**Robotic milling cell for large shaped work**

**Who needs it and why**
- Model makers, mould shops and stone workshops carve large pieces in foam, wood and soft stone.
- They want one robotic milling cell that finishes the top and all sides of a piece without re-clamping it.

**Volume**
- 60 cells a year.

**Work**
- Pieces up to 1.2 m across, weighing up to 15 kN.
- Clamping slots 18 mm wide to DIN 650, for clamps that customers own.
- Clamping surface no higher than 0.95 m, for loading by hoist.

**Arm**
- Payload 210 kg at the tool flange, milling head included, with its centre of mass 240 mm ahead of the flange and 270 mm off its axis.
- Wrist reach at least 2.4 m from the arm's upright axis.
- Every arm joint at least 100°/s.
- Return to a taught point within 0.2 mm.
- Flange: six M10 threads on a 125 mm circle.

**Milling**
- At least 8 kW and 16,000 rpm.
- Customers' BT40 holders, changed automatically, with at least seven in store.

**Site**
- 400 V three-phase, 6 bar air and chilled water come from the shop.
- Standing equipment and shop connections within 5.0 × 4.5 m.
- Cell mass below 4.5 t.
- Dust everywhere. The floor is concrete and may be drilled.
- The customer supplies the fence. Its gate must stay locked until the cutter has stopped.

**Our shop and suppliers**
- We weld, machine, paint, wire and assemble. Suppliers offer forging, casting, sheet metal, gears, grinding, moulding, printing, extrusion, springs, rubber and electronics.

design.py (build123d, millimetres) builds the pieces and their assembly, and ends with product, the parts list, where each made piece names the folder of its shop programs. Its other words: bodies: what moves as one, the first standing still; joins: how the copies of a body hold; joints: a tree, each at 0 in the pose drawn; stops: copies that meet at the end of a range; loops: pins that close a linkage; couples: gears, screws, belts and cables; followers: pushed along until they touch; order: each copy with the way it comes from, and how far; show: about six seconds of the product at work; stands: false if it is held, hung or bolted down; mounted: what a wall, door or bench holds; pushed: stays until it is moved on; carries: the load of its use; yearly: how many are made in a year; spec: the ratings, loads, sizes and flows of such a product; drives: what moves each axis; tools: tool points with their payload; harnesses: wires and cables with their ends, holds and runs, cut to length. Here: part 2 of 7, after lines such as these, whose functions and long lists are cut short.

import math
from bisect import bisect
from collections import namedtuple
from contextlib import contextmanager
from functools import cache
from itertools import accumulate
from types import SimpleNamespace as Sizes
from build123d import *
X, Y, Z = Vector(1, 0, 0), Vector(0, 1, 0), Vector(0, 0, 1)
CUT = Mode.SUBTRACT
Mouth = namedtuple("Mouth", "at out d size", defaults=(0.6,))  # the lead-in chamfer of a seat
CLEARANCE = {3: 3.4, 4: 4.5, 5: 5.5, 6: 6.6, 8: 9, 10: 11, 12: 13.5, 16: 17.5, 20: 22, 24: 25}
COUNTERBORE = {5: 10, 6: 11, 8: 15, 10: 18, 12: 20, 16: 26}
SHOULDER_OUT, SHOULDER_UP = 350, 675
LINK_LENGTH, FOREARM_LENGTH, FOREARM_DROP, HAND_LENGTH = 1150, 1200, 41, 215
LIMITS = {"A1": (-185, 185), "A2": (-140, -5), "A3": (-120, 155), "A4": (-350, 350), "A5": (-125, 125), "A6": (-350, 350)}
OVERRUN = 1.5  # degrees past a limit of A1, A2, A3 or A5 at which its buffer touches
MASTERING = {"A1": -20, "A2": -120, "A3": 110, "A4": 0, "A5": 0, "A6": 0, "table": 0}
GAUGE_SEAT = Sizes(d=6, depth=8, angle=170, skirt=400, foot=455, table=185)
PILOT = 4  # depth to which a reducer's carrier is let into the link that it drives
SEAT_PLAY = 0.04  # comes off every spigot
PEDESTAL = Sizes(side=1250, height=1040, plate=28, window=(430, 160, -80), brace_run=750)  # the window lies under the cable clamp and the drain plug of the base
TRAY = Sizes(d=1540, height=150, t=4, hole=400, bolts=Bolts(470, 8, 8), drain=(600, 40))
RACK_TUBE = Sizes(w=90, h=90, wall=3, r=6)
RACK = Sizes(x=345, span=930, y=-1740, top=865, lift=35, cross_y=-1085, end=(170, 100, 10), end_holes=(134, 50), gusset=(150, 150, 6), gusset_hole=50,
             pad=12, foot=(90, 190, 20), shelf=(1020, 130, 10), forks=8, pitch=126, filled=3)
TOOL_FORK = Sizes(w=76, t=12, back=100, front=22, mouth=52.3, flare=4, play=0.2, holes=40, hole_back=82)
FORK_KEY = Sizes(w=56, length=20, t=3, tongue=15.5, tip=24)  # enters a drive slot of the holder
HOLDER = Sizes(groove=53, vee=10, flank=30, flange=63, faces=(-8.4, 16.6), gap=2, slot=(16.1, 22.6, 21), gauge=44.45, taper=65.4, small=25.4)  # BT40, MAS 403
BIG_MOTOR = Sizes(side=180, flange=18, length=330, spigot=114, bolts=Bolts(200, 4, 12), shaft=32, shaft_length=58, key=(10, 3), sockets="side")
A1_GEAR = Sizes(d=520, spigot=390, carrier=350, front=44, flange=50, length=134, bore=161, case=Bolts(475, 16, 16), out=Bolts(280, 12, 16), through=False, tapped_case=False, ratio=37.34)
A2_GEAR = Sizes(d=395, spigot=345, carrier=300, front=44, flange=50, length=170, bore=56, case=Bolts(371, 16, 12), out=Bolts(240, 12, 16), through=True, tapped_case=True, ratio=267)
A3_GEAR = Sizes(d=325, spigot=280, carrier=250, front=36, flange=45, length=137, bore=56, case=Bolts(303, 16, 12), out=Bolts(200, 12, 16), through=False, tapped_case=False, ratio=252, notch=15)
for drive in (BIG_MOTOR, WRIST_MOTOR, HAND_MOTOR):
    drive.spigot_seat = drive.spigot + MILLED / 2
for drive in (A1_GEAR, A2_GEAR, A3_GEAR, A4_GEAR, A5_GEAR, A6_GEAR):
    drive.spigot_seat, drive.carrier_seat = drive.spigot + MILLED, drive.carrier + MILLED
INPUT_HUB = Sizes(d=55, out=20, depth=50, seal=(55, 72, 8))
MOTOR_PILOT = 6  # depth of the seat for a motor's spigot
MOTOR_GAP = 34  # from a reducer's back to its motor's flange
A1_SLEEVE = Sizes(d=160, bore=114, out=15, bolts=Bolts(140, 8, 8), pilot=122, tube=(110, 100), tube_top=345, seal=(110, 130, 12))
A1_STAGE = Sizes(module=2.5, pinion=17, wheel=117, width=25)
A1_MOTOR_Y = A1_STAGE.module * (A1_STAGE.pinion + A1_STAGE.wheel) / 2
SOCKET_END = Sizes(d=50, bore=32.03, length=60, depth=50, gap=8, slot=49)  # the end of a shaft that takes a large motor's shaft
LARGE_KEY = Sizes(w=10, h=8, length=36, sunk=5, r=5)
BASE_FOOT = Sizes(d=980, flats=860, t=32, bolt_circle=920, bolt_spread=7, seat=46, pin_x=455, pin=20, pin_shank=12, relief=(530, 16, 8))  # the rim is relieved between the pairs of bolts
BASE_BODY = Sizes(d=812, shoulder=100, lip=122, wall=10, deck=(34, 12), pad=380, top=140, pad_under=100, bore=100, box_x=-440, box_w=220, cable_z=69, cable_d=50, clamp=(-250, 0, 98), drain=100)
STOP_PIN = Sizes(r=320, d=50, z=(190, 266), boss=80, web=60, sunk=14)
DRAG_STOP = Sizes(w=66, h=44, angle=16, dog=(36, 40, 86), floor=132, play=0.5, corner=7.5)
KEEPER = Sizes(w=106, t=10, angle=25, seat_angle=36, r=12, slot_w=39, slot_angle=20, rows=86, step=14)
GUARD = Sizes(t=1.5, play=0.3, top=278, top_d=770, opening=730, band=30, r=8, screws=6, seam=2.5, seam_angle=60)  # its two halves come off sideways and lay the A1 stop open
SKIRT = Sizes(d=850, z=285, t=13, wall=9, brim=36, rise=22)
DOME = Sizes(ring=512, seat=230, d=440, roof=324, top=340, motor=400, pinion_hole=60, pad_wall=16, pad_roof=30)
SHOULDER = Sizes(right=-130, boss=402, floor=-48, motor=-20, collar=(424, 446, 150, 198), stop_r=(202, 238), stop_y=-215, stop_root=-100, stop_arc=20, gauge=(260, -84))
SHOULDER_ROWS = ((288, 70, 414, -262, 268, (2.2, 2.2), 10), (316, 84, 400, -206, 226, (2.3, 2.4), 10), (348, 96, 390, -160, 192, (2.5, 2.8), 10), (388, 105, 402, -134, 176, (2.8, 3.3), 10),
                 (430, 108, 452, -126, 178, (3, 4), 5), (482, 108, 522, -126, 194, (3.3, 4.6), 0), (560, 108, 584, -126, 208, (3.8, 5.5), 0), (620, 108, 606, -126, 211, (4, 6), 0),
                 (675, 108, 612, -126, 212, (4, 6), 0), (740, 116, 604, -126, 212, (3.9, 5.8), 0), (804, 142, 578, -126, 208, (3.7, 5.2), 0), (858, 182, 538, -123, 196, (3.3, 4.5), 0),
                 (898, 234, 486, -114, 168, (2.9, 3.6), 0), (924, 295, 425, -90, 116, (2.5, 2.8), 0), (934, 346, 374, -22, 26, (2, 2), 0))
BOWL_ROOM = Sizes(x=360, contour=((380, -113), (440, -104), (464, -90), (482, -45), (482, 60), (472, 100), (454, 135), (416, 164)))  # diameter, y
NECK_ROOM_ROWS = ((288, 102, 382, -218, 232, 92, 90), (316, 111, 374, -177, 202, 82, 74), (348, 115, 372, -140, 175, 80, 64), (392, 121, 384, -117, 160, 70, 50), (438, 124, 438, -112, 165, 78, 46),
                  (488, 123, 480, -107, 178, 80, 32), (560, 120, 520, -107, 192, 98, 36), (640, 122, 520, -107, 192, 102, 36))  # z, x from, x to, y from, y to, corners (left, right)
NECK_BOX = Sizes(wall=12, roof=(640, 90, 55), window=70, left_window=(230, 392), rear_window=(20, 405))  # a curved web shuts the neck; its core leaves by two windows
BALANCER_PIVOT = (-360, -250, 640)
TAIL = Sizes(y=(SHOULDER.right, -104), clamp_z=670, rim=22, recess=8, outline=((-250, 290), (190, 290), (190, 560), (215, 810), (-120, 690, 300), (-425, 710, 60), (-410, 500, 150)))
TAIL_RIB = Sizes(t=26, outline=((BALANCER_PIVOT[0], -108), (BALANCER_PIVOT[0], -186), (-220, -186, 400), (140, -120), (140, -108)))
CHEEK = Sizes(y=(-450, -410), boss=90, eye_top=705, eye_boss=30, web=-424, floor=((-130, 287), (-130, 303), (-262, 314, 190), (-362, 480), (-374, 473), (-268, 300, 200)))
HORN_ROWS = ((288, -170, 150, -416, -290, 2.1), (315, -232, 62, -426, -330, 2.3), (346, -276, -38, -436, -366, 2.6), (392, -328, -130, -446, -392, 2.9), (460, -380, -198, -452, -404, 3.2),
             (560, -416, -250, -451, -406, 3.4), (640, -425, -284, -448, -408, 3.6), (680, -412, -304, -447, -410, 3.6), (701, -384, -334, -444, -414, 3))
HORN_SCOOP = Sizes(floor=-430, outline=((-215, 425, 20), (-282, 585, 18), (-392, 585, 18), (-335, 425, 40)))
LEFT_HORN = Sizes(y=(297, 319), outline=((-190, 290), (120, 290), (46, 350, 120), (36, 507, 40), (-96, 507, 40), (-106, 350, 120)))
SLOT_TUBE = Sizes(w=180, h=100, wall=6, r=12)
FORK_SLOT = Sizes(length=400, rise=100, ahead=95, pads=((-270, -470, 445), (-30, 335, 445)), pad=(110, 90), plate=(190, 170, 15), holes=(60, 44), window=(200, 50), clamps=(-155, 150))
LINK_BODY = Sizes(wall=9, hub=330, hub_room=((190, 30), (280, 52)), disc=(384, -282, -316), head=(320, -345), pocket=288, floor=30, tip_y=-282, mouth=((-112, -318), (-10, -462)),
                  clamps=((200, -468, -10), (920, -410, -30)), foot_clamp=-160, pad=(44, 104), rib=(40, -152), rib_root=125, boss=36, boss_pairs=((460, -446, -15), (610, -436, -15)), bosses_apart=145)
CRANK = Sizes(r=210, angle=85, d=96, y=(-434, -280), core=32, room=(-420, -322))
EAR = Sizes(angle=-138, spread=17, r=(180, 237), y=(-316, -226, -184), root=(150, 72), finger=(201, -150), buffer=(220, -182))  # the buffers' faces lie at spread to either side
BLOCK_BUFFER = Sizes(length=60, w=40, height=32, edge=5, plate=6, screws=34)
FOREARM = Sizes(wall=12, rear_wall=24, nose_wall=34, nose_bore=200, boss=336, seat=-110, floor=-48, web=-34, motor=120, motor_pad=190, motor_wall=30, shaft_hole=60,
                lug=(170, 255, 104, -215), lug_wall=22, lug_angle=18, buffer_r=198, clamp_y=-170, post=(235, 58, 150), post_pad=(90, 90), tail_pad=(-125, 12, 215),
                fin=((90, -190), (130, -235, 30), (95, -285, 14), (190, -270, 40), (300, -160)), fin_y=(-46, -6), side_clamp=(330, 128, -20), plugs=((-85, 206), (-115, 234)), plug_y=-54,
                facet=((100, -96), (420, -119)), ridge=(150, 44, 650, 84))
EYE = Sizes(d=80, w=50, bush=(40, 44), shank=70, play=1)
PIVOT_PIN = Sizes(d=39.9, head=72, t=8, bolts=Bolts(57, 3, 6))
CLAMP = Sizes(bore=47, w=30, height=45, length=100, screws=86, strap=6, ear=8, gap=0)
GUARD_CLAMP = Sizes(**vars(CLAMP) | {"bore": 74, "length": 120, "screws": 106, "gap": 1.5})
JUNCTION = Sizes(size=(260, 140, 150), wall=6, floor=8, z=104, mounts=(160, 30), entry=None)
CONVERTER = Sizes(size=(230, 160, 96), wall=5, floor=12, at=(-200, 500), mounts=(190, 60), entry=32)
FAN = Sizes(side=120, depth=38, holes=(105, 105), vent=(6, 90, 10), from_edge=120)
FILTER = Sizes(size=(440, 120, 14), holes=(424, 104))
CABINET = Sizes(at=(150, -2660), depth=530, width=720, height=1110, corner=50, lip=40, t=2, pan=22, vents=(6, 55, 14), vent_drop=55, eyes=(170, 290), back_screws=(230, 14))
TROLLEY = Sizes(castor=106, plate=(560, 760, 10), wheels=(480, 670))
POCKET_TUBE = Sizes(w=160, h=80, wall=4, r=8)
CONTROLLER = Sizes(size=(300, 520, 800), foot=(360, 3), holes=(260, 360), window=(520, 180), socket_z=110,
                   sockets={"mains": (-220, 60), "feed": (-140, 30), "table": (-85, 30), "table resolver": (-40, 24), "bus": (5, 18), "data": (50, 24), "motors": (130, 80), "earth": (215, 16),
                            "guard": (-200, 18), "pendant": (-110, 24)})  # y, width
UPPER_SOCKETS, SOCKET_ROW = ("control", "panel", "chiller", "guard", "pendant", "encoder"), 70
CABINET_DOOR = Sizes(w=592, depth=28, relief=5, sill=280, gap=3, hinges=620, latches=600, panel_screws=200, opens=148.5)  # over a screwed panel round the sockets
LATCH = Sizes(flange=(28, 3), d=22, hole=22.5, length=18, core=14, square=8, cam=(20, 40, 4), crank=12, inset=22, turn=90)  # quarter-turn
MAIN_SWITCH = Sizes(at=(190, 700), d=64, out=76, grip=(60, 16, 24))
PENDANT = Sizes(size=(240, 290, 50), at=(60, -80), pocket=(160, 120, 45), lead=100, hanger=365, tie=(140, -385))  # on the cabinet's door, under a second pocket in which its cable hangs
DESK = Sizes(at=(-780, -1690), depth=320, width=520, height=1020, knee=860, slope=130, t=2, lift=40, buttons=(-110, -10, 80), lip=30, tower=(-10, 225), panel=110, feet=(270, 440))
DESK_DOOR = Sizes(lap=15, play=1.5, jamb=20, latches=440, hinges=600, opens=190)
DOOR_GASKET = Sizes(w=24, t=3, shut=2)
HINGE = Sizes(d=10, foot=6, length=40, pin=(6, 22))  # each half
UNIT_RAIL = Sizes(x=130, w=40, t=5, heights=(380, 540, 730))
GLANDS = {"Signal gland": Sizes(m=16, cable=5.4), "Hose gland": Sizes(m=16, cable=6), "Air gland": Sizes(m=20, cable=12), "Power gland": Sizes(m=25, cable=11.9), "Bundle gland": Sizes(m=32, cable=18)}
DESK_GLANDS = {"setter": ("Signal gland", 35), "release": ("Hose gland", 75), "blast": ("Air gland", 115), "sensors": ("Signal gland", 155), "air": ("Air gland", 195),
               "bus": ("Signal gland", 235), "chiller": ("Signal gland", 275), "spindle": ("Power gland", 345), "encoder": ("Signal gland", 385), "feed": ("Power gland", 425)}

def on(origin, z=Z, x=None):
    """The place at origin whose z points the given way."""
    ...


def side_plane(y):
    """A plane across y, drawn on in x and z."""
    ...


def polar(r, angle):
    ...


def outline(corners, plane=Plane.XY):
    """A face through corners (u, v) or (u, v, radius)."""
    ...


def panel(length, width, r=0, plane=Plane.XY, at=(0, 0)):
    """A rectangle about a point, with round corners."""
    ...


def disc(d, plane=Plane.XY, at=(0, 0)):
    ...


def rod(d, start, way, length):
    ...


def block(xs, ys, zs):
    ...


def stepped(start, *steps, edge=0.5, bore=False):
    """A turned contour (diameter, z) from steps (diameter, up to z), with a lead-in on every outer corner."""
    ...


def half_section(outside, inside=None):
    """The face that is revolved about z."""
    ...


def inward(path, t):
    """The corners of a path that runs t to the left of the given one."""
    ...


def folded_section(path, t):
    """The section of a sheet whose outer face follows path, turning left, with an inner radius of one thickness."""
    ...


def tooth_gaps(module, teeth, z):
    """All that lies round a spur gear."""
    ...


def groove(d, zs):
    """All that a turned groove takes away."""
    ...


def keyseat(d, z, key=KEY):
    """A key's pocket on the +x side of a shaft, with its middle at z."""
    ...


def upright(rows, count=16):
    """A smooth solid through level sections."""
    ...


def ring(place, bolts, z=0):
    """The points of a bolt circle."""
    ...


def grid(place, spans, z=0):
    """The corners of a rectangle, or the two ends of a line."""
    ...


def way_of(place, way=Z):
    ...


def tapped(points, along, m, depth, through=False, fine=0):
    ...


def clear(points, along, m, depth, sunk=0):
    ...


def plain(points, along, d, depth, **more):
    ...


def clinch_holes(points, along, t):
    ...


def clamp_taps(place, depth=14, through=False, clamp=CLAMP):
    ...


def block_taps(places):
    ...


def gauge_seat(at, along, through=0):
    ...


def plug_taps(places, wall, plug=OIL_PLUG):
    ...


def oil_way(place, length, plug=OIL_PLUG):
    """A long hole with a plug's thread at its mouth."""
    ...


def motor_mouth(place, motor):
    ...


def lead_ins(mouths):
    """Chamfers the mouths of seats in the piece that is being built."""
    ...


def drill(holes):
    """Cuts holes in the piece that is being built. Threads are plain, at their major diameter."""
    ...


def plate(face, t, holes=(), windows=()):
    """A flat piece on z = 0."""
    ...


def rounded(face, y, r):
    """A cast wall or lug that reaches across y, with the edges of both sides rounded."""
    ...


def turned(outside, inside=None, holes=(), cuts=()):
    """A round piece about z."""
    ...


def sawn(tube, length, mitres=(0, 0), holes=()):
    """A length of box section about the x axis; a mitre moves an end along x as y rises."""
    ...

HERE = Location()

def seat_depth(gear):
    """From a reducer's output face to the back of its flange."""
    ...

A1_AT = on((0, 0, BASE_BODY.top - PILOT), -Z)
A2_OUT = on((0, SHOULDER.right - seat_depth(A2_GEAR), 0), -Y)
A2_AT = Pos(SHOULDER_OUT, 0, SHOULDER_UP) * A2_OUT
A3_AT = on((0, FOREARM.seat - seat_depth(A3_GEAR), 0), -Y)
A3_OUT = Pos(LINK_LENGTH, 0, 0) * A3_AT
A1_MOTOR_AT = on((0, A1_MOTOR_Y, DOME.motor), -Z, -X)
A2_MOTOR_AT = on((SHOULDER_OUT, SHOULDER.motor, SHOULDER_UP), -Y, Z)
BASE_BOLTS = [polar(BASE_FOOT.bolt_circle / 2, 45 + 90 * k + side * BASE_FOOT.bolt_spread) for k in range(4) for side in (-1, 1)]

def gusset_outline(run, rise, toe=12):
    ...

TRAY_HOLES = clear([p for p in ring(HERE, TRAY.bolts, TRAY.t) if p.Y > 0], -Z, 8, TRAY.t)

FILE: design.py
def make_tray_floor():
    """The tray is welded up from two halves."""
    with BuildPart() as part:
        add(plate(disc(TRAY.d), TRAY.t, TRAY_HOLES, [disc(TRAY.hole), disc(TRAY.drain[1], at=(0, TRAY.drain[0]))]))
        split(bisect_by=Plane.ZX)
    return part.part


def make_tray_rim():
    with BuildPart() as part:
        revolve(panel(TRAY.t, TRAY.height, 0, Plane.XZ, ((TRAY.d - TRAY.t) / 2, TRAY.height / 2)), Axis.Z, 180)
    return part.part


# ================================================================ tool rack
RACK_RAIL = (RACK_TUBE, -RACK.y - RACK_TUBE.w / 2 - PEDESTAL.side / 2 - RACK.pad - RACK.end[2])
RACK_POST = (RACK_TUBE, RACK.top - RACK_TUBE.w / 2 - RACK.foot[2], (0, -45))
RACK_BEAM = (RACK_TUBE, RACK.span, (45, -45))
RACK_TIE = (RACK_TUBE, RACK.span - RACK_TUBE.w)
RACK_END_HOLES = clear(grid(HERE, RACK.end_holes, RACK.end[2]), -Z, 10, RACK.end[2])
RACK_PAD_HOLES = tapped(grid(HERE, RACK.end_holes, RACK.pad), -Z, 10, RACK.pad, True)
RACK_FOOT_JACK = (0, RACK_TUBE.w / 2 - RACK.foot[1] + 40, RACK.foot[2])
RACK_FOOT_HOLES = tapped([RACK_FOOT_JACK], -Z, 16, RACK.foot[2], True)
FORK_PLACES = [Pos((k - (RACK.forks - 1) / 2) * RACK.pitch, RACK.shelf[1] / 2 - 20 + TOOL_FORK.hole_back, RACK.shelf[2]) for k in range(RACK.forks)]
FORK_SCREWS = grid(Pos(0, -TOOL_FORK.hole_back), (TOOL_FORK.holes, 0))
TOOL_FORK_HOLES = clear([p + Z * TOOL_FORK.t for p in FORK_SCREWS], -Z, 6, TOOL_FORK.t)
FORK_KEY_HOLES = clear([p + Z * FORK_KEY.t for p in FORK_SCREWS], -Z, 6, FORK_KEY.t)
FLANK_SLOPE = math.tan(math.radians(HOLDER.flank))
GROOVE_ROOT = HOLDER.vee - (HOLDER.flange - HOLDER.groove) * FLANK_SLOPE
FORK_SEAT = HOLDER.groove + TOOL_FORK.play
FORK_BEVEL = (TOOL_FORK.t - GROOVE_ROOT) / 2
SHELF_HOLES = tapped([(place * Pos(p)).position for place in FORK_PLACES for p in FORK_SCREWS], -Z, 6, RACK.shelf[2], True)


def make_rack_rail():
    return sawn(*RACK_RAIL)


def make_rack_post():
    return sawn(*RACK_POST)


def make_rack_beam():
    return sawn(*RACK_BEAM)


def make_rack_tie():
    return sawn(*RACK_TIE)


def make_rack_end():
    return plate(panel(*RACK.end[:2], 5), RACK.end[2], RACK_END_HOLES)


def make_rack_pad():
    return plate(panel(*RACK.end[:2], 5), RACK.pad, RACK_PAD_HOLES)


def make_rack_foot():
    return plate(panel(*RACK.foot[:2], 5, at=(0, (RACK_TUBE.w - RACK.foot[1]) / 2)), RACK.foot[2], RACK_FOOT_HOLES)


def make_rack_gusset():
    return plate(gusset_outline(*RACK.gusset[:2]), RACK.gusset[2], windows=[disc(RACK.gusset_hole, at=(RACK.gusset_hole, RACK.gusset_hole))])


def make_rack_shelf():
    return plate(panel(*RACK.shelf[:2], 5), RACK.shelf[2], SHELF_HOLES)


def jaw_line(wider=0):
    """The way between a fork's jaws, which flares to a lead-in."""
    f = TOOL_FORK
    half = [(p.X, p.Y) for p in inward([(f.mouth / 2, 0), (f.mouth / 2, f.front / 2), (f.mouth / 2 + 2 * f.flare, 1.5 * f.front)], -wider)]
    return half + [(-x, y) for x, y in reversed(half)]


def make_tool_fork():
    """Its jaws are bevelled to the 60 degree gripper groove of a BT40 holder."""
    f = TOOL_FORK
    with BuildPart() as part:
        extrude(outline([(-f.w / 2 + 8, -f.back, 6), (f.w / 2 - 8, -f.back, 6), (f.w / 2, -10, 40), (f.w / 2 - 4, f.front, 4), (-f.w / 2 + 4, f.front, 4), (-f.w / 2, -10, 40)]), f.t)
        wider = FORK_BEVEL / FLANK_SLOPE
        levels = ((wider, 0), (0, FORK_BEVEL), (0, f.t - FORK_BEVEL), (wider, f.t))
        revolve(half_section([(FORK_SEAT + 2 * more, z) for more, z in levels]), Axis.Z, mode=CUT)
        loft([outline(jaw_line(more), Plane.XY.offset(z)) for more, z in levels], ruled=True, mode=CUT)
        drill(TOOL_FORK_HOLES)
    return part.part


def make_fork_key():
    k, y = FORK_KEY, -TOOL_FORK.hole_back
    half = [(k.w / 2, y - k.length / 2, 4), (k.w / 2, y + k.length / 2, 4), (k.tongue / 2, y + k.length / 2, 4), (k.tongue / 2, -k.tip - 3), (k.tongue / 2 - 2, -k.tip)]
    return plate(outline(half + [(-x, *rest) for x, *rest in reversed(half)]), k.t, FORK_KEY_HOLES)


# ================================================================ cabinet
CABINET_FACE = CABINET.width / 2 - CABINET.corner
CABINET_SIDE_PATH = [(CABINET.depth / 2, CABINET_FACE - CABINET.lip), (CABINET.depth / 2, CABINET_FACE), (CABINET.depth / 2 - CABINET.corner, CABINET.width / 2)]
CABINET_SIDE_PATH += [(-x, y) for x, y in reversed(CABINET_SIDE_PATH)]
CABINET_BACK_PATH = [(0, 10 - CABINET_FACE), (CABINET.pan, 10 - CABINET_FACE), (CABINET.pan, CABINET_FACE - 10), (0, CABINET_FACE - 10)]
PANEL_SCREWS = (2 * CABINET_FACE - CABINET.lip, CABINET_DOOR.panel_screws)
# Each side is turned end for end to serve on the right or on the left.
CABINET_SIDE_HOLES = [h for way in (X, -X) for h in clinch_holes(grid(on(way * CABINET.depth / 2 + Vector(0, PANEL_SCREWS[0] / 2, CABINET_DOOR.sill / 2), way), (0, PANEL_SCREWS[1])), -way, CABINET.t)]
SOCKET_PANEL_HOLES = clear(grid(HERE, PANEL_SCREWS, CABINET.t), -Z, 5, CABINET.t)
CABINET_DOOR_SIZE = (CABINET_DOOR.w, CABINET.height - CABINET_DOOR.sill)
CABINET_LATCHES = [Pos(CABINET.lip + LATCH.inset - CABINET_FACE, side * CABINET_DOOR.latches / 2, CABINET_DOOR.depth) for side in (-1, 1)]
CABINET_HINGES = [on((CABINET_DOOR.w / 2 + HINGE.foot, side * CABINET_DOOR.hinges / 2, HINGE.foot), Y) for side in (-1, 1)]
CABINET_DOOR_Z = CABINET_DOOR.sill + CABINET_DOOR.gap + CABINET_DOOR_SIZE[1] / 2
CABINET_BACK_HOLES = clinch_holes(grid(on((CABINET.pan, 0, CABINET.height - CABINET.back_screws[1]), X), (CABINET.back_screws[0], 0)), -X, CABINET.t)
CABINET_PLATE = 5
POCKET_DEPTH = PENDANT.size[2] + 4 * CABINET.t
POCKET_PATH = [(0, PENDANT.pocket[1]), (0, 0), (POCKET_DEPTH, 0), (POCKET_DEPTH, PENDANT.pocket[2])]
CABINET_EYES = [(side * CABINET.eyes[0], -side * CABINET.eyes[1], CABINET_PLATE) for side in (-1, 1)]
CABINET_ROOF_HOLES = clear(CABINET_EYES, -Z, 12, CABINET_PLATE)
CONTROLLER_AT = Pos(CONTROLLER.foot[0] / 2 - CABINET.depth / 2 + 10, 0, CABINET_PLATE)
CABINET_FLOOR_HOLES = clear(grid(CONTROLLER_AT, CONTROLLER.holes), -Z, 8, CABINET_PLATE)  # their bare seats earth the cabinet to the controller
TROLLEY_HOLES = tapped(grid(HERE, TROLLEY.wheels, TROLLEY.plate[2]), -Z, 10, TROLLEY.plate[2], True)
FORK_POCKET = (POCKET_TUBE, TROLLEY.plate[0], (0, 0),
               clear(grid(Pos(0, (TROLLEY.wheels[1] - TROLLEY.plate[1] + POCKET_TUBE.w) / 2, -POCKET_TUBE.h / 2), (TROLLEY.wheels[0], 0)), Z, 10, POCKET_TUBE.wall))


def vent_row(plane, width):
    slot, height, pitch = CABINET.vents
    count = int(width // pitch)
    return [panel(slot, height, 0, plane, ((k - (count - 1) / 2) * pitch, CABINET.height - CABINET.vent_drop)) for k in range(count)]


def side_vents():
    return vent_row(side_plane(CABINET.width / 2), CABINET.depth - 2 * CABINET.corner - 50)


def back_vents():
    return vent_row(Plane.YZ.offset(CABINET.pan), 2 * CABINET_FACE - 50)


def make_cabinet_side():
    with BuildPart() as part:
        extrude(folded_section(CABINET_SIDE_PATH, CABINET.t), CABINET.height, dir=Z)
        extrude(side_vents(), CABINET.t, dir=-Y, mode=CUT)
        drill(CABINET_SIDE_HOLES)
    return part.part


def make_cabinet_back():
    with BuildPart() as part:
        extrude(folded_section(CABINET_BACK_PATH, CABINET.t), CABINET.height, dir=Z)
        extrude(back_vents(), CABINET.t, dir=-X, mode=CUT)
        drill(CABINET_BACK_HOLES)
    return part.part


def make_socket_panel():
    window = panel(*CONTROLLER.window, 8, at=(0, CONTROLLER.socket_z + (SOCKET_ROW - CABINET_DOOR.sill) / 2))
    return plate(panel(2 * CABINET_FACE - 6, CABINET_DOOR.sill, 4), CABINET.t, SOCKET_PANEL_HOLES, [window])


def cabinet_door_openings():
    return [disc(MAIN_SWITCH.d + 8, at=(-MAIN_SWITCH.at[0], MAIN_SWITCH.at[1] - CABINET_DOOR_Z)), *(disc(LATCH.hole, at=(p.position.X, p.position.Y)) for p in CABINET_LATCHES)]


def make_cabinet_door():
    """A pan with four folded edges and relieved corners."""
    t, depth = CABINET.t, CABINET_DOOR.depth
    with BuildPart() as part:
        for plane, (across, along) in ((Plane.XZ, CABINET_DOOR_SIZE), (Plane.YZ, CABINET_DOOR_SIZE[::-1])):
            extrude(plane * folded_section([(across / 2, 0), (across / 2, depth), (-across / 2, depth), (-across / 2, 0)], t), along / 2 - CABINET_DOOR.relief, both=True)
        extrude(cabinet_door_openings(), depth, dir=Z, mode=CUT)
    return part.part


def make_pendant_pocket():
    return plate(folded_section(POCKET_PATH, CABINET.t), PENDANT.pocket[0])


def cabinet_outline():
    half = [(CABINET.depth / 2 + CABINET.pan, CABINET_FACE - 10), *CABINET_SIDE_PATH[1:-1]]
    return outline(half + [(x, -y) for x, y in reversed(half)])


def make_cabinet_roof():
    return plate(cabinet_outline(), CABINET_PLATE, CABINET_ROOF_HOLES)


def make_cabinet_floor():
    return plate(cabinet_outline(), CABINET_PLATE, CABINET_FLOOR_HOLES, [panel(8, 300, 0, at=(140 + 18 * k, 0)) for k in range(6)])


def make_trolley_plate():
    return plate(panel(*TROLLEY.plate[:2], 5), TROLLEY.plate[2], TROLLEY_HOLES)


def make_fork_pocket():
    return sawn(*FORK_POCKET)


# ================================================================ control box: drawn in its side view, z across its width
DESK_PATH = [(DESK.depth / 2, 0), (DESK.depth / 2, DESK.knee), (DESK.depth / 2 - DESK.slope, DESK.height), (-DESK.depth / 2, DESK.height), (-DESK.depth / 2, DESK.height - DESK.lip)]
DESK_FLOOR_PATH = [(-DESK.depth / 2, DESK.panel + DESK.lip), (-DESK.depth / 2, 0), (DESK.depth / 2 - DESK.t, 0)]
DESK_FACING = Vector(DESK.height - DESK.knee, DESK.slope).normalized()
BUTTON_PLACES = [on((DESK.depth / 2 - DESK.slope / 2, (DESK.knee + DESK.height) / 2, DESK.width / 2 - y), DESK_FACING, Z) for y in DESK.buttons]
TOWER_AT = on((DESK.tower[0], DESK.height, DESK.width / 2 - DESK.tower[1]), Y)
JAMB_PATH = [(0, DESK_DOOR.jamb), (0, 0), (DESK.lip, 0)]
JAMB_LENGTH = DESK.height - DESK.panel - 2 * DESK.lip
JAMBS = [on((-DESK.depth / 2, DESK.panel + DESK.lip, 0), Y, Z), on((-DESK.depth / 2, DESK.height - DESK.lip, DESK.width), -Y, -Z)]
DESK_LATCHES = [Pos(DESK.lip + LATCH.inset - DESK.width / 2, side * DESK_DOOR.latches / 2, DESK.t) for side in (-1, 1)]
GLAND_PLACES = {name: on((-DESK.depth / 2, DESK.panel / 2 + 15, z), -X) for name, (_, z) in DESK_GLANDS.items()}
DESK_EARTH, DOOR_EARTH = Vector(-60, 0, 475), Vector(205, -245, DESK.t)
DESK_DOOR_AT = on((-DESK.depth / 2 - DOOR_GASKET.shut, (DESK.height + DESK.panel) / 2, DESK.width / 2), -X, Z)
INVERTER = Sizes(size=(330, 200, 170), foot=(370, 3), holes=(350, 160), socket_z=68, sockets={"feed": (-40, 50), "spindle": (40, 50), "control": (50, 36), "encoder": (-20, 18), "brake": (60, 30)},
                 at=on((UNIT_RAIL.x, sum(UNIT_RAIL.heights[::2]) / 2, 385), -X, Y))
IO_UNIT = Sizes(size=(140, 240, 160), foot=(180, 3), holes=(160, 160), socket_z=68, at=on((UNIT_RAIL.x, sum(UNIT_RAIL.heights[:2]) / 2, 135), -X, Y),
                sockets={"setter": (100, 18), "release": (60, 14), "blast": (20, 14), "sensors": (-20, 18), "air": (-60, 14), "bus": (-100, 18), "chiller": (-100, 18), "control": (-45, 36), "panel": (28, 76)})
RESISTOR_AT, RESISTOR_HOLES = on((UNIT_RAIL.x, UNIT_RAIL.heights[2], IO_UNIT.at.position.Z), -X, Z), (IO_UNIT.holes[1], 0)
DESK_FEET = grid(on((0, 0, DESK.width / 2), Y), DESK.feet)
DESK_FLOOR_HOLES = clear(DESK_FEET, Y, 10, DESK.t) + clear([DESK_EARTH], Y, 8, DESK.t)
UNIT_RAIL_HOLES = tapped([p for unit in (INVERTER, IO_UNIT) for p in grid(Pos(unit.at.position.Z - DESK.width / 2, 0), (unit.holes[1], 0), UNIT_RAIL.t)], -Z, 5, UNIT_RAIL.t, True)
DESK_DOOR_HEIGHT = DESK.height - DESK.panel - 8
FAN_AT = Pos(0, DESK_DOOR_HEIGHT / 2 - FAN.from_edge)
FILTER_AT = FAN_AT.inverse()
DOOR_HALF = DESK.width / 2 + 2 * DESK.t + DESK_DOOR.play
DOOR_PATH = [(-DOOR_HALF, DESK_DOOR.lap), (-DOOR_HALF, 0), (DOOR_HALF, 0), (DOOR_HALF, DESK_DOOR.lap)]
DOOR_INSIDE = on((0, DESK.t, DESK_DOOR_HEIGHT / 2), -Y)  # the middle of the folded door's inner face
HINGES = [on((DESK.width / 2 + DESK.t + HINGE.foot, side * DESK_DOOR.hinges / 2, DESK.t - DESK_DOOR.lap - HINGE.foot), Y) for side in (-1, 1)]
# The fan's lead and the door's earth strap cross the hinge in loops that hang from ties.
LOOP_TIES = {"box tie": on((-100, 860, DESK.width), -Z, Y), "earth tie": on((-70, 280, DESK.width), -Z, Y), "door tie": on((DESK_DOOR_AT.position.X, 860, 420), X, Y)}
BUTTON_HOLE = 22.5  # IEC 60947-5-1


def button_holes():
    return [disc(BUTTON_HOLE, Plane(place)) for place in [*BUTTON_PLACES, TOWER_AT]]


def gland_holes():
    return [disc(GLANDS[DESK_GLANDS[name][0]].m + 0.3, Plane(place)) for name, place in GLAND_PLACES.items()]


def make_desk_shell():
    with BuildPart() as part:
        extrude(folded_section(DESK_PATH, DESK.t), DESK.width, dir=Z)
        for hole in button_holes():
            extrude(hole, -DESK.t, mode=CUT)
    return part.part


def make_desk_floor():
    with BuildPart() as part:
        extrude(folded_section(DESK_FLOOR_PATH, DESK.t), DESK.width, dir=Z)
        extrude(gland_holes(), DESK.t, dir=X, mode=CUT)
        drill(DESK_FLOOR_HOLES)
    return part.part


def make_desk_side():
    return plate(outline([(-DESK.depth / 2, 0, 2 * DESK.t), DESK_PATH[0], *((*p, 2 * DESK.t) for p in DESK_PATH[1:-1])]), DESK.t)


def make_unit_rail():
    return plate(panel(DESK.width, UNIT_RAIL.w), UNIT_RAIL.t, UNIT_RAIL_HOLES)


def make_desk_jamb():
    return plate(folded_section(JAMB_PATH, DESK.t), JAMB_LENGTH)


def door_openings():
    slot, height, pitch = FAN.vent
    fixings = {4: grid(FAN_AT, FAN.holes) + grid(FILTER_AT, FILTER.holes), 8: [DOOR_EARTH]}
    vents = [panel(slot, height, 0, at=(pitch * k, side * FAN_AT.position.Y)) for side, half in ((-1, 20), (1, 5)) for k in range(-half, half + 1)]
    latches = [disc(LATCH.hole, at=(p.position.X, p.position.Y)) for p in DESK_LATCHES]
    return [DOOR_INSIDE * face for face in vents + latches + [disc(CLEARANCE[m], at=(p.X, p.Y)) for m, points in fixings.items() for p in points]]


def make_desk_door():
    """Its folded edges lap the sides; it hangs on two lift-off hinges, and two latches draw it onto a gasket all round."""
    with BuildPart() as part:
        extrude(folded_section(DOOR_PATH, DESK.t), DESK_DOOR_HEIGHT, dir=Z)
        extrude(door_openings(), DESK.t, dir=-Y, mode=CUT)
    return part.part


# ================================================================ base
# Each casting is built with "stock" on its machined faces; the piece itself has none.
JUNCTION_AT = on((BASE_BODY.box_x, 0, JUNCTION.z), -X, -Y)
JUNCTION_WAY = Pos(0, BASE_BODY.cable_z - JUNCTION.z)
GUARD_SCREWS = [(Vector(*polar(BASE_BODY.d / 2, angle), (BASE_BODY.shoulder + BASE_BODY.lip) / 2), Vector(*polar(1, angle))) for angle in range(30, 360, 360 // GUARD.screws)]
BASE_CLAMP = on(BASE_BODY.clamp, -Z)
BASE_DRAIN = on((BASE_BODY.drain, 0, BASE_BODY.pad_under), -Z)
DRAG_TRAVEL = LIMITS["A1"][1] + OVERRUN - 180 + math.degrees(math.asin((STOP_PIN.d + DRAG_STOP.dog[1]) / 2 / STOP_PIN.r))
CHANNEL = Sizes(w=DRAG_STOP.w + DRAG_STOP.play, h=DRAG_STOP.h + DRAG_STOP.play, angle=DRAG_STOP.angle + DRAG_TRAVEL)
DRAG_STOP_AT = Pos(0, 0, DRAG_STOP.floor)
KEEPER_AT = DRAG_STOP_AT * Pos(0, 0, CHANNEL.h)
KEEPER_SCREWS = [Vector(*polar(STOP_PIN.r + side * KEEPER.rows / 2, (k - 1.5) * KEEPER.step)) for side in (-1, 1) for k in range(4)]
KEEPER_HOLES = clear(KEEPER_SCREWS, Z, 8, KEEPER.t)
A1_BUFFERS = [Rot(0, 0, side * DRAG_STOP.angle) * on((STOP_PIN.r, -side * BLOCK_BUFFER.height, DRAG_STOP.h / 2), Y * side) for side in (-1, 1)]
BASE_MOUTHS = [Mouth((0, 0, BASE_BODY.top), Z, A1_GEAR.carrier_seat)]
BASE_HOLES = (clamp_taps(BASE_CLAMP) + plain([(*p, BASE_FOOT.t) for p in BASE_BOLTS], -Z, CLEARANCE[24], BASE_FOOT.t, seat=(BASE_FOOT.seat, 2))
              + plain(grid(HERE, (2 * BASE_FOOT.pin_x, 0)), Z, BASE_FOOT.pin + 0.1, BASE_FOOT.t, ream=True)
              + plain(ring(A1_AT, A1_GEAR.out, BASE_BODY.top - PILOT - BASE_BODY.pad_under), Z, CLEARANCE[16], BASE_BODY.top - BASE_BODY.pad_under, seat=(COUNTERBORE[16], 2))
              + plain([(JUNCTION_AT * JUNCTION_WAY).position], X, BASE_BODY.cable_d, 75) + tapped(grid(JUNCTION_AT * JUNCTION_WAY, JUNCTION.mounts), X, 8, 16)
              + [h for at, out in GUARD_SCREWS for h in tapped([at], -out, 5, 12)] + tapped([KEEPER_AT.position + p for p in KEEPER_SCREWS], -Z, 8, 20)
              + [oil_way(BASE_DRAIN, A1_AT.position.Z - BASE_BODY.pad_under)] + gauge_seat((*polar(GAUGE_SEAT.foot, GAUGE_SEAT.angle + MASTERING["A1"]), BASE_FOOT.t), -Z))


def stop_track(width, angle, corner, z=0, back=0):
    """A stretch of ring on the stop pin's circle, to an angle either side of +x; its ends stand back from those radii."""
    wedge = Pos(back / math.sin(math.radians(angle)), 0) * outline([(0, 0), polar(2 * STOP_PIN.r, -angle), polar(2 * STOP_PIN.r, angle)])
    outer, inner = (Rot(0, 0, 180) * disc(2 * STOP_PIN.r + side * width) for side in (1, -1))
    face = ((outer & wedge).face() - inner).face()
    return Pos(0, 0, z) * face.fillet_2d(corner, face.vertices())


def base_casting(stock=0):
    b, f = BASE_BODY, BASE_FOOT
    rim = b.d / 2
    with BuildPart() as part:
        revolve(outline([(b.bore / 2, b.pad_under), (b.pad / 2, b.pad_under), (rim - b.wall, b.lip - b.deck[1], 14), (rim - b.wall + 6, -stock),
                         (f.d / 2, -stock), (f.d / 2, 0), (f.d / 2 - 1, f.t, 5), (rim + 18, f.t, 10), (rim + 4, b.shoulder), (rim + stock / 2, b.shoulder), (rim + stock / 2, b.lip),
                         (b.pad / 2 + 2, b.pad_under + b.deck[0]), (b.pad / 2, b.top - 1), (b.pad / 2, b.top + stock), (b.bore / 2, b.top + stock)], Plane.XZ), Axis.Z)
        add(block((-f.d, f.d), (-f.flats / 2, f.flats / 2), (-stock, b.top + stock)), mode=Mode.INTERSECT)
        with BuildSketch(Plane.XY.offset(f.relief[2])):
            Circle(f.d)
            add(disc(f.d - 2 * f.relief[1]) & panel(f.d, f.flats - 2 * f.relief[1]), mode=CUT)
            with GridLocations(f.d + f.relief[0], f.d + f.relief[0], 2, 2):
                Rectangle(f.d, f.d, mode=CUT)
        extrude(amount=-f.relief[2] - stock, mode=CUT)
        extrude(panel(-b.box_x - rim + b.wall, b.box_w, 6, Plane.XY.offset(f.t / 2), ((b.box_x - rim + b.wall) / 2, 0)), b.shoulder - f.t / 2 - 2)
        extrude(panel(CLAMP.w + 10, CLAMP.length + 10, 8, Plane(BASE_CLAMP)), b.clamp[2] - b.lip)
        extrude(stop_track(KEEPER.w, KEEPER.seat_angle, KEEPER.r, b.lip - 4), KEEPER_AT.position.Z + stock - b.lip + 4, dir=Z)
        extrude(stop_track(CHANNEL.w - 2 * stock, CHANNEL.angle, DRAG_STOP.corner, DRAG_STOP.floor + stock, stock), CHANNEL.h, dir=Z, mode=CUT)
        extrude(disc(A1_GEAR.carrier_seat - 2 * stock, Plane.XY.offset(b.top - PILOT + stock)), PILOT, mode=CUT)
    return part.part


def make_base():
    with BuildPart() as part:
        add(base_casting())
        lead_ins(BASE_MOUTHS)
        drill(BASE_HOLES)
    return part.part


def make_drag_stop():
    with BuildPart() as part:
        extrude(stop_track(DRAG_STOP.w, DRAG_STOP.angle, 3, back=BLOCK_BUFFER.height), DRAG_STOP.h, dir=Z)
        extrude(panel(*DRAG_STOP.dog[:2], 3, at=(STOP_PIN.r, 0)), DRAG_STOP.dog[2])
        drill(block_taps(A1_BUFFERS))
    return part.part


def make_stop_keeper():
    return plate(stop_track(KEEPER.w, KEEPER.angle, KEEPER.r), KEEPER.t, KEEPER_HOLES, [stop_track(KEEPER.slot_w, KEEPER.slot_angle, 4)])


STOP_PEG = (stepped(STOP_PIN.z[0], (STOP_PIN.d - SEAT_PLAY, STOP_PIN.z[1]), edge=1), stepped(STOP_PIN.z[0], (COUNTERBORE[12], STOP_PIN.z[0] + STOP_PIN.sunk), (CLEARANCE[12], STOP_PIN.z[1]), edge=0))


def make_stop_pin():
    """It stands in a bored boss of the column, which takes the blow; the screw only keeps it in."""
    return turned(*STOP_PEG)


GUARD_HEIGHT = GUARD.top - BASE_BODY.shoulder
GUARD_RADIUS = BASE_BODY.d / 2 + GUARD.play
GUARD_PATH = [(GUARD.opening / 2, 0), (GUARD.top_d / 2, 0), (GUARD_RADIUS, GUARD_HEIGHT - GUARD.band), (GUARD_RADIUS, GUARD_HEIGHT)]  # its inside, mouth up
GUARD_HALVES = [Rot(0, 0, GUARD.seam_angle + side * 90) * on((0, 0, GUARD.top), -Z) for side in (-1, 1)]
GUARD_MOUNTS = [GUARD_HALVES[0].inverse() * on(at + out * (GUARD.t + GUARD.play), out) for at, out in GUARD_SCREWS]
GUARD_HOLES = [h for place in GUARD_MOUNTS if place.position.X > 0 for h in clear([place.position], -way_of(place), 5, 2 * GUARD.t)]


def make_base_guard():
    """One half of the spun band."""
    (a, _), (b, _), (c, knee), (_, mouth) = GUARD_PATH
    t, lean = GUARD.t, math.atan2(c - b, knee)
    inside = [(a, 0), (b, 0, GUARD.r), (c, knee), (c, mouth)]
    outside = [(c + t, mouth), (c + t, knee - t * math.tan(lean / 2)), (b + t * math.tan(math.pi / 4 - lean / 2), -t, GUARD.r + t), (a, -t)]
    with BuildPart() as part:
        revolve(outline(inside + outside, Plane.XZ).rotate(Axis.Z, 180), Axis.Z)
        split(bisect_by=Plane.YZ.offset(GUARD.seam / 2))
        drill(GUARD_HOLES)
    return part.part


# ================================================================ rotating column
def about_shoulder(angle, r=0, y=0):
    """A place round A2 in the column, with x outward."""
    return Pos(SHOULDER_OUT, y, SHOULDER_UP) * Rot(0, -angle, 0) * Pos(r, 0, 0)


SLOT_PADS = [on(FORK_SLOT.pads[0], -Y, X), on(FORK_SLOT.pads[1], Y, -X)]

CONVERTER_AT = on((CONVERTER.at[0], TAIL.y[1], CONVERTER.at[1]), Y, -X)
REAR_PIN_AT = on((BALANCER_PIVOT[0], CHEEK.y[0], BALANCER_PIVOT[2]), Y)
COLUMN_EYE = (BALANCER_PIVOT[0], sum(CHEEK.y) / 2, CHEEK.eye_top)
CONDUIT_PAD = Sizes(r=266, y=-170, t=16, end=-222, root=((246, -24), (234, -92), (206, -116)), angles=(90, 0))  # root: radius and y in the wall of the bowl
COLUMN_CLAMPS = [about_shoulder(angle, CONDUIT_PAD.r, CONDUIT_PAD.y) * on((0, 0, 0), X, -Z) for angle in CONDUIT_PAD.angles]
TAIL_CLAMP = on((0, TAIL.y[1], TAIL.clamp_z), Y, Z)
A2_STOPS = (EAR.angle - EAR.spread - LIMITS["A2"][1] - OVERRUN - SHOULDER.stop_arc, EAR.angle + EAR.spread - LIMITS["A2"][0] + OVERRUN)  # where each begins
A2_GAUGE = about_shoulder(EAR.angle - MASTERING["A2"], *SHOULDER.gauge)
COLUMN_PLUGS = [on((-150, 40, DOME.top)), *(on((SHOULDER_OUT, SHOULDER.motor, SHOULDER_UP + side * 140), Y) for side in (-1, 1))]
COLUMN_HOLES = (tapped(ring(A1_AT, A1_GEAR.case, -seat_depth(A1_GEAR)), Z, 16, 34) + tapped(ring(A1_MOTOR_AT, BIG_MOTOR.bolts), -Z, 12, 20)
                + clear(ring(A2_AT, A2_GEAR.case, A2_AT.position.Y - SHOULDER.motor), -Y, 12, SHOULDER.motor - SHOULDER.right)
                + tapped(ring(A2_MOTOR_AT, BIG_MOTOR.bolts), -Y, 12, 15)
                + [h for pad in SLOT_PADS for h in tapped(grid(pad, FORK_SLOT.holes), -way_of(pad), 12, 24)]
                + plain([REAR_PIN_AT.position], Y, EYE.bush[0], TAIL.y[1] - CHEEK.y[0], lead_in=1) + tapped(ring(REAR_PIN_AT, PIVOT_PIN.bolts), Y, 6, 14)
                + tapped([COLUMN_EYE], -Z, 12, 24) + tapped(grid(CONVERTER_AT, CONVERTER.mounts), -Y, 6, TAIL.y[1] - TAIL.y[0], True)
                + [h for place in COLUMN_CLAMPS for h in clamp_taps(place)] + clamp_taps(TAIL_CLAMP, TAIL.y[1] - TAIL.y[0], True)
                + plug_taps(COLUMN_PLUGS[:1], DOME.top - DOME.roof) + plug_taps(COLUMN_PLUGS[1:], SHOULDER.motor - SHOULDER.floor) + tapped([(-STOP_PIN.r, 0, STOP_PIN.z[1])], Z, 12, 21)
                + gauge_seat((*polar(GAUGE_SEAT.skirt, GAUGE_SEAT.angle), SKIRT.z + SKIRT.t), -Z, SKIRT.t) + gauge_seat(A2_GAUGE.position, -way_of(A2_GAUGE, X)))
COLUMN_MOUTHS = [Mouth((0, 0, DOME.seat), -Z, A1_GEAR.spigot_seat), Mouth((0, 0, DOME.top), Z, A1_SLEEVE.seal[1]), Mouth((SHOULDER_OUT, SHOULDER.right, SHOULDER_UP), -Y, A2_GEAR.spigot_seat),
                 motor_mouth(A1_MOTOR_AT, BIG_MOTOR), motor_mouth(A2_MOTOR_AT, BIG_MOTOR), Mouth(A2_MOTOR_AT.position - Y * MOTOR_PILOT, Y, INPUT_HUB.seal[1]), Mouth((-STOP_PIN.r, 0, DOME.seat), -Z, STOP_PIN.d)]


def skirt_body(stock):
    """The skirt, which rises from its brim to the gear dome, solid down to the seat of the A1 reducer."""
    rim, deck = SKIRT.d / 2, SKIRT.z + SKIRT.t
    return Solid.revolve(outline([(0, DOME.seat - stock), (rim, DOME.seat - stock), (rim, deck - 3), (rim - 3, deck), (rim - SKIRT.brim, deck, 60), (DOME.ring / 2 + 10, deck + SKIRT.rise, 80),
                                  (DOME.d / 2, DOME.top, 60), (0, DOME.top)], Plane.XZ), 360, Axis.Z)


def under_skirt(stock):
    """The hollow under the skirt, which leaves the ring of the A1 reducer and the boss of the stop pin."""
    rim, hub, under, low = SKIRT.d / 2, DOME.ring / 2, SKIRT.z + SKIRT.t - SKIRT.wall, DOME.seat - stock - 1
    with BuildPart() as part:
        revolve(outline([(hub - 2, low), (hub, under + SKIRT.rise - 4), (hub + 5, under + SKIRT.rise + 1), (rim - SKIRT.brim, under), (rim - 16, under), (rim - 12, SKIRT.z), (rim + 1, SKIRT.z), (rim + 1, low)], Plane.XZ), Axis.Z)
        add(rod(STOP_PIN.boss, (-STOP_PIN.r, 0, low), Z, DOME.top), mode=CUT)
        add(block((-STOP_PIN.r, 0), (-STOP_PIN.web / 2, STOP_PIN.web / 2), (DOME.seat + 4, DOME.top)), mode=CUT)
    return part.part


def shoulder_bowl():
    """Neck and A2 housing, one shell that is open to the left round the motor."""
    s, n = SHOULDER, NECK_BOX
    bore, d, root, lip = s.collar
    roof_d, lift, spread = n.roof
    with BuildPart() as room:
        loft([outline([(x0 + b, y0), (x1 - b, y0), (x1, y0 + b), (x1, y1 - a), (x1 - a, y1), (x0 + a, y1), (x0, y1 - a), (x0, y0 + b)], Plane.XY.offset(z))
              for z, x0, x1, y0, y1, a, b in NECK_ROOM_ROWS], ruled=True)
        middle = on((BOWL_ROOM.x, 0, SHOULDER_UP), Y)
        revolve(middle * half_section(BOWL_ROOM.contour), Axis(middle))
        centre = Pos(0, 0, lift) * about_shoulder(-90 - spread)
        revolve(centre * panel(n.wall, roof_d, at=(roof_d / 2, 0)), Axis(centre.position, -Y), 2 * spread, mode=CUT)
    with BuildPart() as part:
        add(upright(SHOULDER_ROWS, 30))
        add(room.part, mode=CUT)
        revolve(about_shoulder(0) * outline([(bore / 2 - 4, root), (d / 2, root), (d / 2, lip - 4), (d / 2 - 4, lip), (bore / 2 - 4, lip)]), Axis(about_shoulder(0).position, Y))
        add(rod(bore, (SHOULDER_OUT, 0, SHOULDER_UP), Y, 2 * lip), mode=CUT)
        extrude(disc(n.window, side_plane(root - n.wall), n.left_window), 2 * n.window, dir=Y, mode=CUT)
        extrude(disc(n.window, Plane.YZ, n.rear_window), 2 * n.window, mode=CUT)
    return part.part


def tail_wall():
    """A web with a rim round its right side."""
    with BuildPart() as part:
        add(rounded(outline(TAIL.outline), TAIL.y, 5))
        with BuildSketch(side_plane(TAIL.y[0])):
            add(outline(TAIL.outline))
            offset(amount=-TAIL.rim)
        extrude(amount=TAIL.recess, dir=Y, mode=CUT)
    return part.part


def tail_rib():
    with BuildPart() as part:
        extrude(outline(TAIL_RIB.outline, Plane.XY.offset(BALANCER_PIVOT[2])), TAIL_RIB.t / 2, both=True)
        fillet([edge for side in part.faces().filter_by(Axis.Z) for edge in side.edges()], 5)
    return part.part


def column_casting(stock=0):
    s, c, axis = SHOULDER, CONDUIT_PAD, (SHOULDER_OUT, SHOULDER_UP)
    pivot = BALANCER_PIVOT[0], BALANCER_PIVOT[2]
    deck = SKIRT.z + SKIRT.t
    with BuildPart() as part:
        # bowl of A2, with the seat of its reducer, two stop lugs and the pads of the conduit's clamps
        add(shoulder_bowl())
        extrude(disc(s.boss, side_plane(s.right - stock), axis), s.motor - s.right + 2 * stock, dir=Y)
        for angle in A2_STOPS:
            section = outline([(s.stop_r[0], s.stop_y), (s.stop_r[1], s.stop_y), (s.stop_r[1], s.stop_root), (s.stop_r[0] - 6, s.stop_root + 30), (s.stop_r[0] - 6, s.right + 10), (s.stop_r[0], s.right + 10)])
            revolve(about_shoulder(angle) * section, Axis(about_shoulder(0).position, -Y), s.stop_arc)
        bracket = outline([(c.r, c.end), (c.r, c.root[1][1], 80), *c.root, (c.r - c.t, s.right, 20), (c.r - c.t, c.end, 8)])
        for angle in c.angles:
            extrude(about_shoulder(angle) * bracket, CLAMP.w / 2 + 5, both=True)
        add(rod(3 * GAUGE_SEAT.d, A2_GAUGE.position, -way_of(A2_GAUGE, X), 3 * GAUGE_SEAT.depth))
        # skirt and gear dome
        add(skirt_body(stock))
        extrude(panel(BIG_MOTOR.side, BIG_MOTOR.side, 16, Plane.XY.offset(deck), (0, A1_MOTOR_Y)), DOME.motor + stock - deck)
        # cradle of the counterbalance, and the horn of the left fork slot
        add(tail_wall())
        add(tail_rib())
        add(upright(HORN_ROWS) - Solid.extrude(outline(HORN_SCOOP.outline, side_plane(HORN_SCOOP.floor)), Y * CHEEK.boss))
        add(rounded(outline(LEFT_HORN.outline), LEFT_HORN.y, 5))
        extrude(outline(CHEEK.floor, side_plane(CHEEK.web)), TAIL.y[1] - 8 - CHEEK.web, dir=Y)
        extrude(disc(CHEEK.boss, side_plane(CHEEK.y[0]), pivot), TAIL.y[1] - 8 - CHEEK.y[0], dir=Y)
        extrude(disc(CHEEK.boss + 2, side_plane(BALANCER_PIVOT[1]), pivot), EYE.w / 2 + EYE.play, both=True, mode=CUT)
        add(rod(CHEEK.eye_boss, COLUMN_EYE, -Z, CHEEK.eye_boss))
        for pad in SLOT_PADS:
            extrude(panel(*FORK_SLOT.pad, 12, Plane(pad)), -38)
        add(under_skirt(stock), mode=CUT)
        # gear rooms
        revolve(half_section(stepped(DOME.seat - 10, (A1_GEAR.spigot_seat - 2 * stock, DOME.seat + 20), (A1_GEAR.spigot + 6, DOME.roof), (A1_SLEEVE.tube[0] + 6, DOME.top + 1), edge=0)), Axis.Z, mode=CUT)
        pad_room = BIG_MOTOR.side - 2 * DOME.pad_wall
        extrude(panel(pad_room, pad_room, 12, Plane.XY.offset(deck + 4), (0, A1_MOTOR_Y)), DOME.motor - DOME.pad_roof - deck - 4, mode=CUT)
        add(rod(DOME.pinion_hole, (0, A1_MOTOR_Y, DOME.roof), Z, DOME.motor), mode=CUT)
        add(on((axis[0], 0, axis[1]), Y) * Solid.revolve(half_section(stepped(s.right - 10, (A2_GEAR.spigot_seat - 2 * stock, s.right + 20), (A2_GEAR.spigot + 4, s.floor), (INPUT_HUB.d + 6, s.motor + 10), edge=0)), 360, Axis.Z), mode=CUT)
    return part.part


def motor_seat(place, motor):
    return place * rod(motor.spigot_seat, (0, 0, 0), Z, MOTOR_PILOT)


A2_SEAL_DEPTH = 24


def make_column():
    with BuildPart() as part:
        add(column_casting())
        add([motor_seat(A1_MOTOR_AT, BIG_MOTOR), motor_seat(A2_MOTOR_AT, BIG_MOTOR), rod(A1_SLEEVE.seal[1], (0, 0, DOME.top), -Z, A1_SLEEVE.seal[2])], mode=CUT)
        add([A2_MOTOR_AT * rod(INPUT_HUB.seal[1], (0, 0, 0), Z, A2_SEAL_DEPTH), rod(STOP_PIN.d, (-STOP_PIN.r, 0, DOME.seat), Z, STOP_PIN.z[1] - DOME.seat)], mode=CUT)
        lead_ins(COLUMN_MOUTHS)
        drill(COLUMN_HOLES)
    return part.part


SLOT_TUBE_AT = Pos(-FORK_SLOT.ahead, FORK_SLOT.rise, FORK_SLOT.plate[2] + SLOT_TUBE.w / 2) * Rot(-90, 0, 0)  # on its pad
SLOT_CLAMPS = [on((x, 0, -SLOT_TUBE.h / 2), -Z) for x in FORK_SLOT.clamps]
SLOT_TAPS = [h for place, clamp in zip(SLOT_CLAMPS, (GUARD_CLAMP, CLAMP)) for h in clamp_taps(place, SLOT_TUBE.wall, True, clamp)]
FORK_SLOT_TUBE = (SLOT_TUBE, FORK_SLOT.length, (0, 0), SLOT_TAPS + clear([h.at + Z * SLOT_TUBE.h for h in SLOT_TAPS], -Z, 6, SLOT_TUBE.wall))
SLOT_PLATE_HOLES = clear(grid(HERE, FORK_SLOT.holes, FORK_SLOT.plate[2]), -Z, 12, FORK_SLOT.plate[2])


def make_fork_slot():
    with BuildPart() as part:
        add(sawn(*FORK_SLOT_TUBE))
        extrude(panel(*FORK_SLOT.window, 12, Plane.XY.offset(SLOT_TUBE.h / 2)), -SLOT_TUBE.wall, mode=CUT)
    return part.part


def make_slot_plate():
    return plate(panel(*FORK_SLOT.plate[:2], 12, at=(0, FORK_SLOT.plate[1] / 2 - FORK_SLOT.pad[1] / 2)), FORK_SLOT.plate[2], SLOT_PLATE_HOLES)


# ---- A1 spur stage and A3 shaft; a shaft's z runs from its motor's flange
A1_WHEEL_Z = A1_AT.position.Z + A1_GEAR.length + A1_SLEEVE.out
A1_WHEEL = (stepped(0, (A1_STAGE.module * (A1_STAGE.wheel + 2), A1_STAGE.width)), stepped(0, (A1_SLEEVE.pilot, A1_STAGE.width), bore=True),
            clear(ring(HERE, A1_SLEEVE.bolts, A1_STAGE.width), -Z, 8, A1_STAGE.width))
SOCKET_BORE = stepped(SOCKET_END.gap, (SOCKET_END.bore, SOCKET_END.gap + SOCKET_END.depth), bore=True)[:2] + [(SOCKET_END.bore, SOCKET_END.gap + SOCKET_END.depth)]
A1_TEETH = (DOME.motor - A1_WHEEL_Z - A1_STAGE.width - 2, DOME.motor - A1_WHEEL_Z + 2)
A1_PINION = stepped(SOCKET_END.gap, (SOCKET_END.d, SOCKET_END.gap + SOCKET_END.length), (A1_STAGE.module * (A1_STAGE.pinion + 2), A1_TEETH[1]))
A1_PINION_HOLES = clear([(0, 0, A1_TEETH[1])], -Z, 12, A1_TEETH[1] - BIG_MOTOR.shaft_length, 13)
A1_NECK = (35, (SOCKET_END.gap + SOCKET_END.length, A1_TEETH[0]))  # the hob runs out here
A3_SHAFT_END = FOREARM.motor - A3_AT.position.Y - A3_GEAR.length - MOTOR_GAP + BIG_MOTOR.shaft_length
A3_SHAFT = stepped(SOCKET_END.gap, (SOCKET_END.d, SOCKET_END.gap + SOCKET_END.length + 8), (BIG_MOTOR.shaft - 0.02, A3_SHAFT_END))
A3_WAIST = (18, (FOREARM.motor - 18, FOREARM.motor + 18))  # the A5 drive shaft crosses here
A3_KEY_Z = A3_SHAFT_END - LARGE_KEY.length / 2 - 4


def socket_slot():
    w = BIG_MOTOR.key[0]
    return panel(w, SOCKET_END.slot + w, w / 2, Plane.YZ.offset(BIG_MOTOR.shaft / 2 - 2), (0, SOCKET_END.gap + (SOCKET_END.slot - w) / 2))


def socket_cuts():
    """The bore for a large motor's shaft, and the open slot for its key."""
    return [Solid.revolve(half_section(SOCKET_BORE), 360, Axis.Z), Solid.extrude(socket_slot(), X * SOCKET_END.d)]


def geared(blank, stage, teeth, zs):
    with BuildPart() as part:
        add(blank)
        extrude(tooth_gaps(stage.module, teeth, zs[0]), zs[1] - zs[0], dir=Z, mode=CUT)
    return part.part


def make_a1_wheel():
    return geared(turned(*A1_WHEEL), A1_STAGE, A1_STAGE.wheel, (0, A1_STAGE.width))


def make_a1_pinion():
    return geared(turned(A1_PINION, holes=A1_PINION_HOLES, cuts=[groove(*A1_NECK), *socket_cuts()]), A1_STAGE, A1_STAGE.pinion, A1_TEETH)


def make_a3_shaft():
    return turned(A3_SHAFT, cuts=[*socket_cuts(), groove(*A3_WAIST), keyseat(BIG_MOTOR.shaft, A3_KEY_Z, LARGE_KEY)])


# ================================================================ link arm
CRANK_XZ = polar(CRANK.r, CRANK.angle)
CRANK_PIN_AT = on((CRANK_XZ[0], CRANK.y[0], CRANK_XZ[1]), Y)
LINK_CLAMPS = [on(at, -Y) for at in LINK_BODY.clamps]
FOOT_CLAMP = on((LINK_BODY.foot_clamp, LINK_BODY.disc[2], 0), -Y)
LINK_BOSSES = [p for at in LINK_BODY.boss_pairs for p in grid(on(at, -Y), (0, LINK_BODY.bosses_apart))]  # for the user's own fittings
EAR_AT = Rot(0, -EAR.angle, 0)
EAR_FLANKS = [Rot(0, -EAR.angle - side * EAR.spread, 0) * Pos(0, 0, -side * BLOCK_BUFFER.height) for side in (-1, 1)]
A2_BUFFERS = [flank * on((*EAR.buffer, 0), Z * side, Y) for flank, side in zip(EAR_FLANKS, (-1, 1))]
EAR_TIP = sum(((flank * Pos(EAR.r[1], EAR.y[1], 0)).position for flank in EAR_FLANKS), Vector()) / 2
RIB_ENDS = [Pos(LINK_LENGTH, 0, 0) * Rot(0, limit - side * OVERRUN - FOREARM.lug_angle, 0) * Pos(0, 0, side * (FOREARM.lug[2] / 2 + BLOCK_BUFFER.height)) for limit, side in zip(LIMITS["A3"], (1, -1))]
A3_GAUGE = Pos(LINK_LENGTH, 0, 0) * Rot(0, MASTERING["A3"] - FOREARM.lug_angle, 0) * Pos(LINK_BODY.head[0] / 2, FOREARM.lug[3] - 12, 0)
HUB_FACE, HEAD_FACE = A2_OUT.position.Y + PILOT, A3_OUT.position.Y + PILOT
POCKET_FLOOR = A3_OUT.position.Y - LINK_BODY.floor
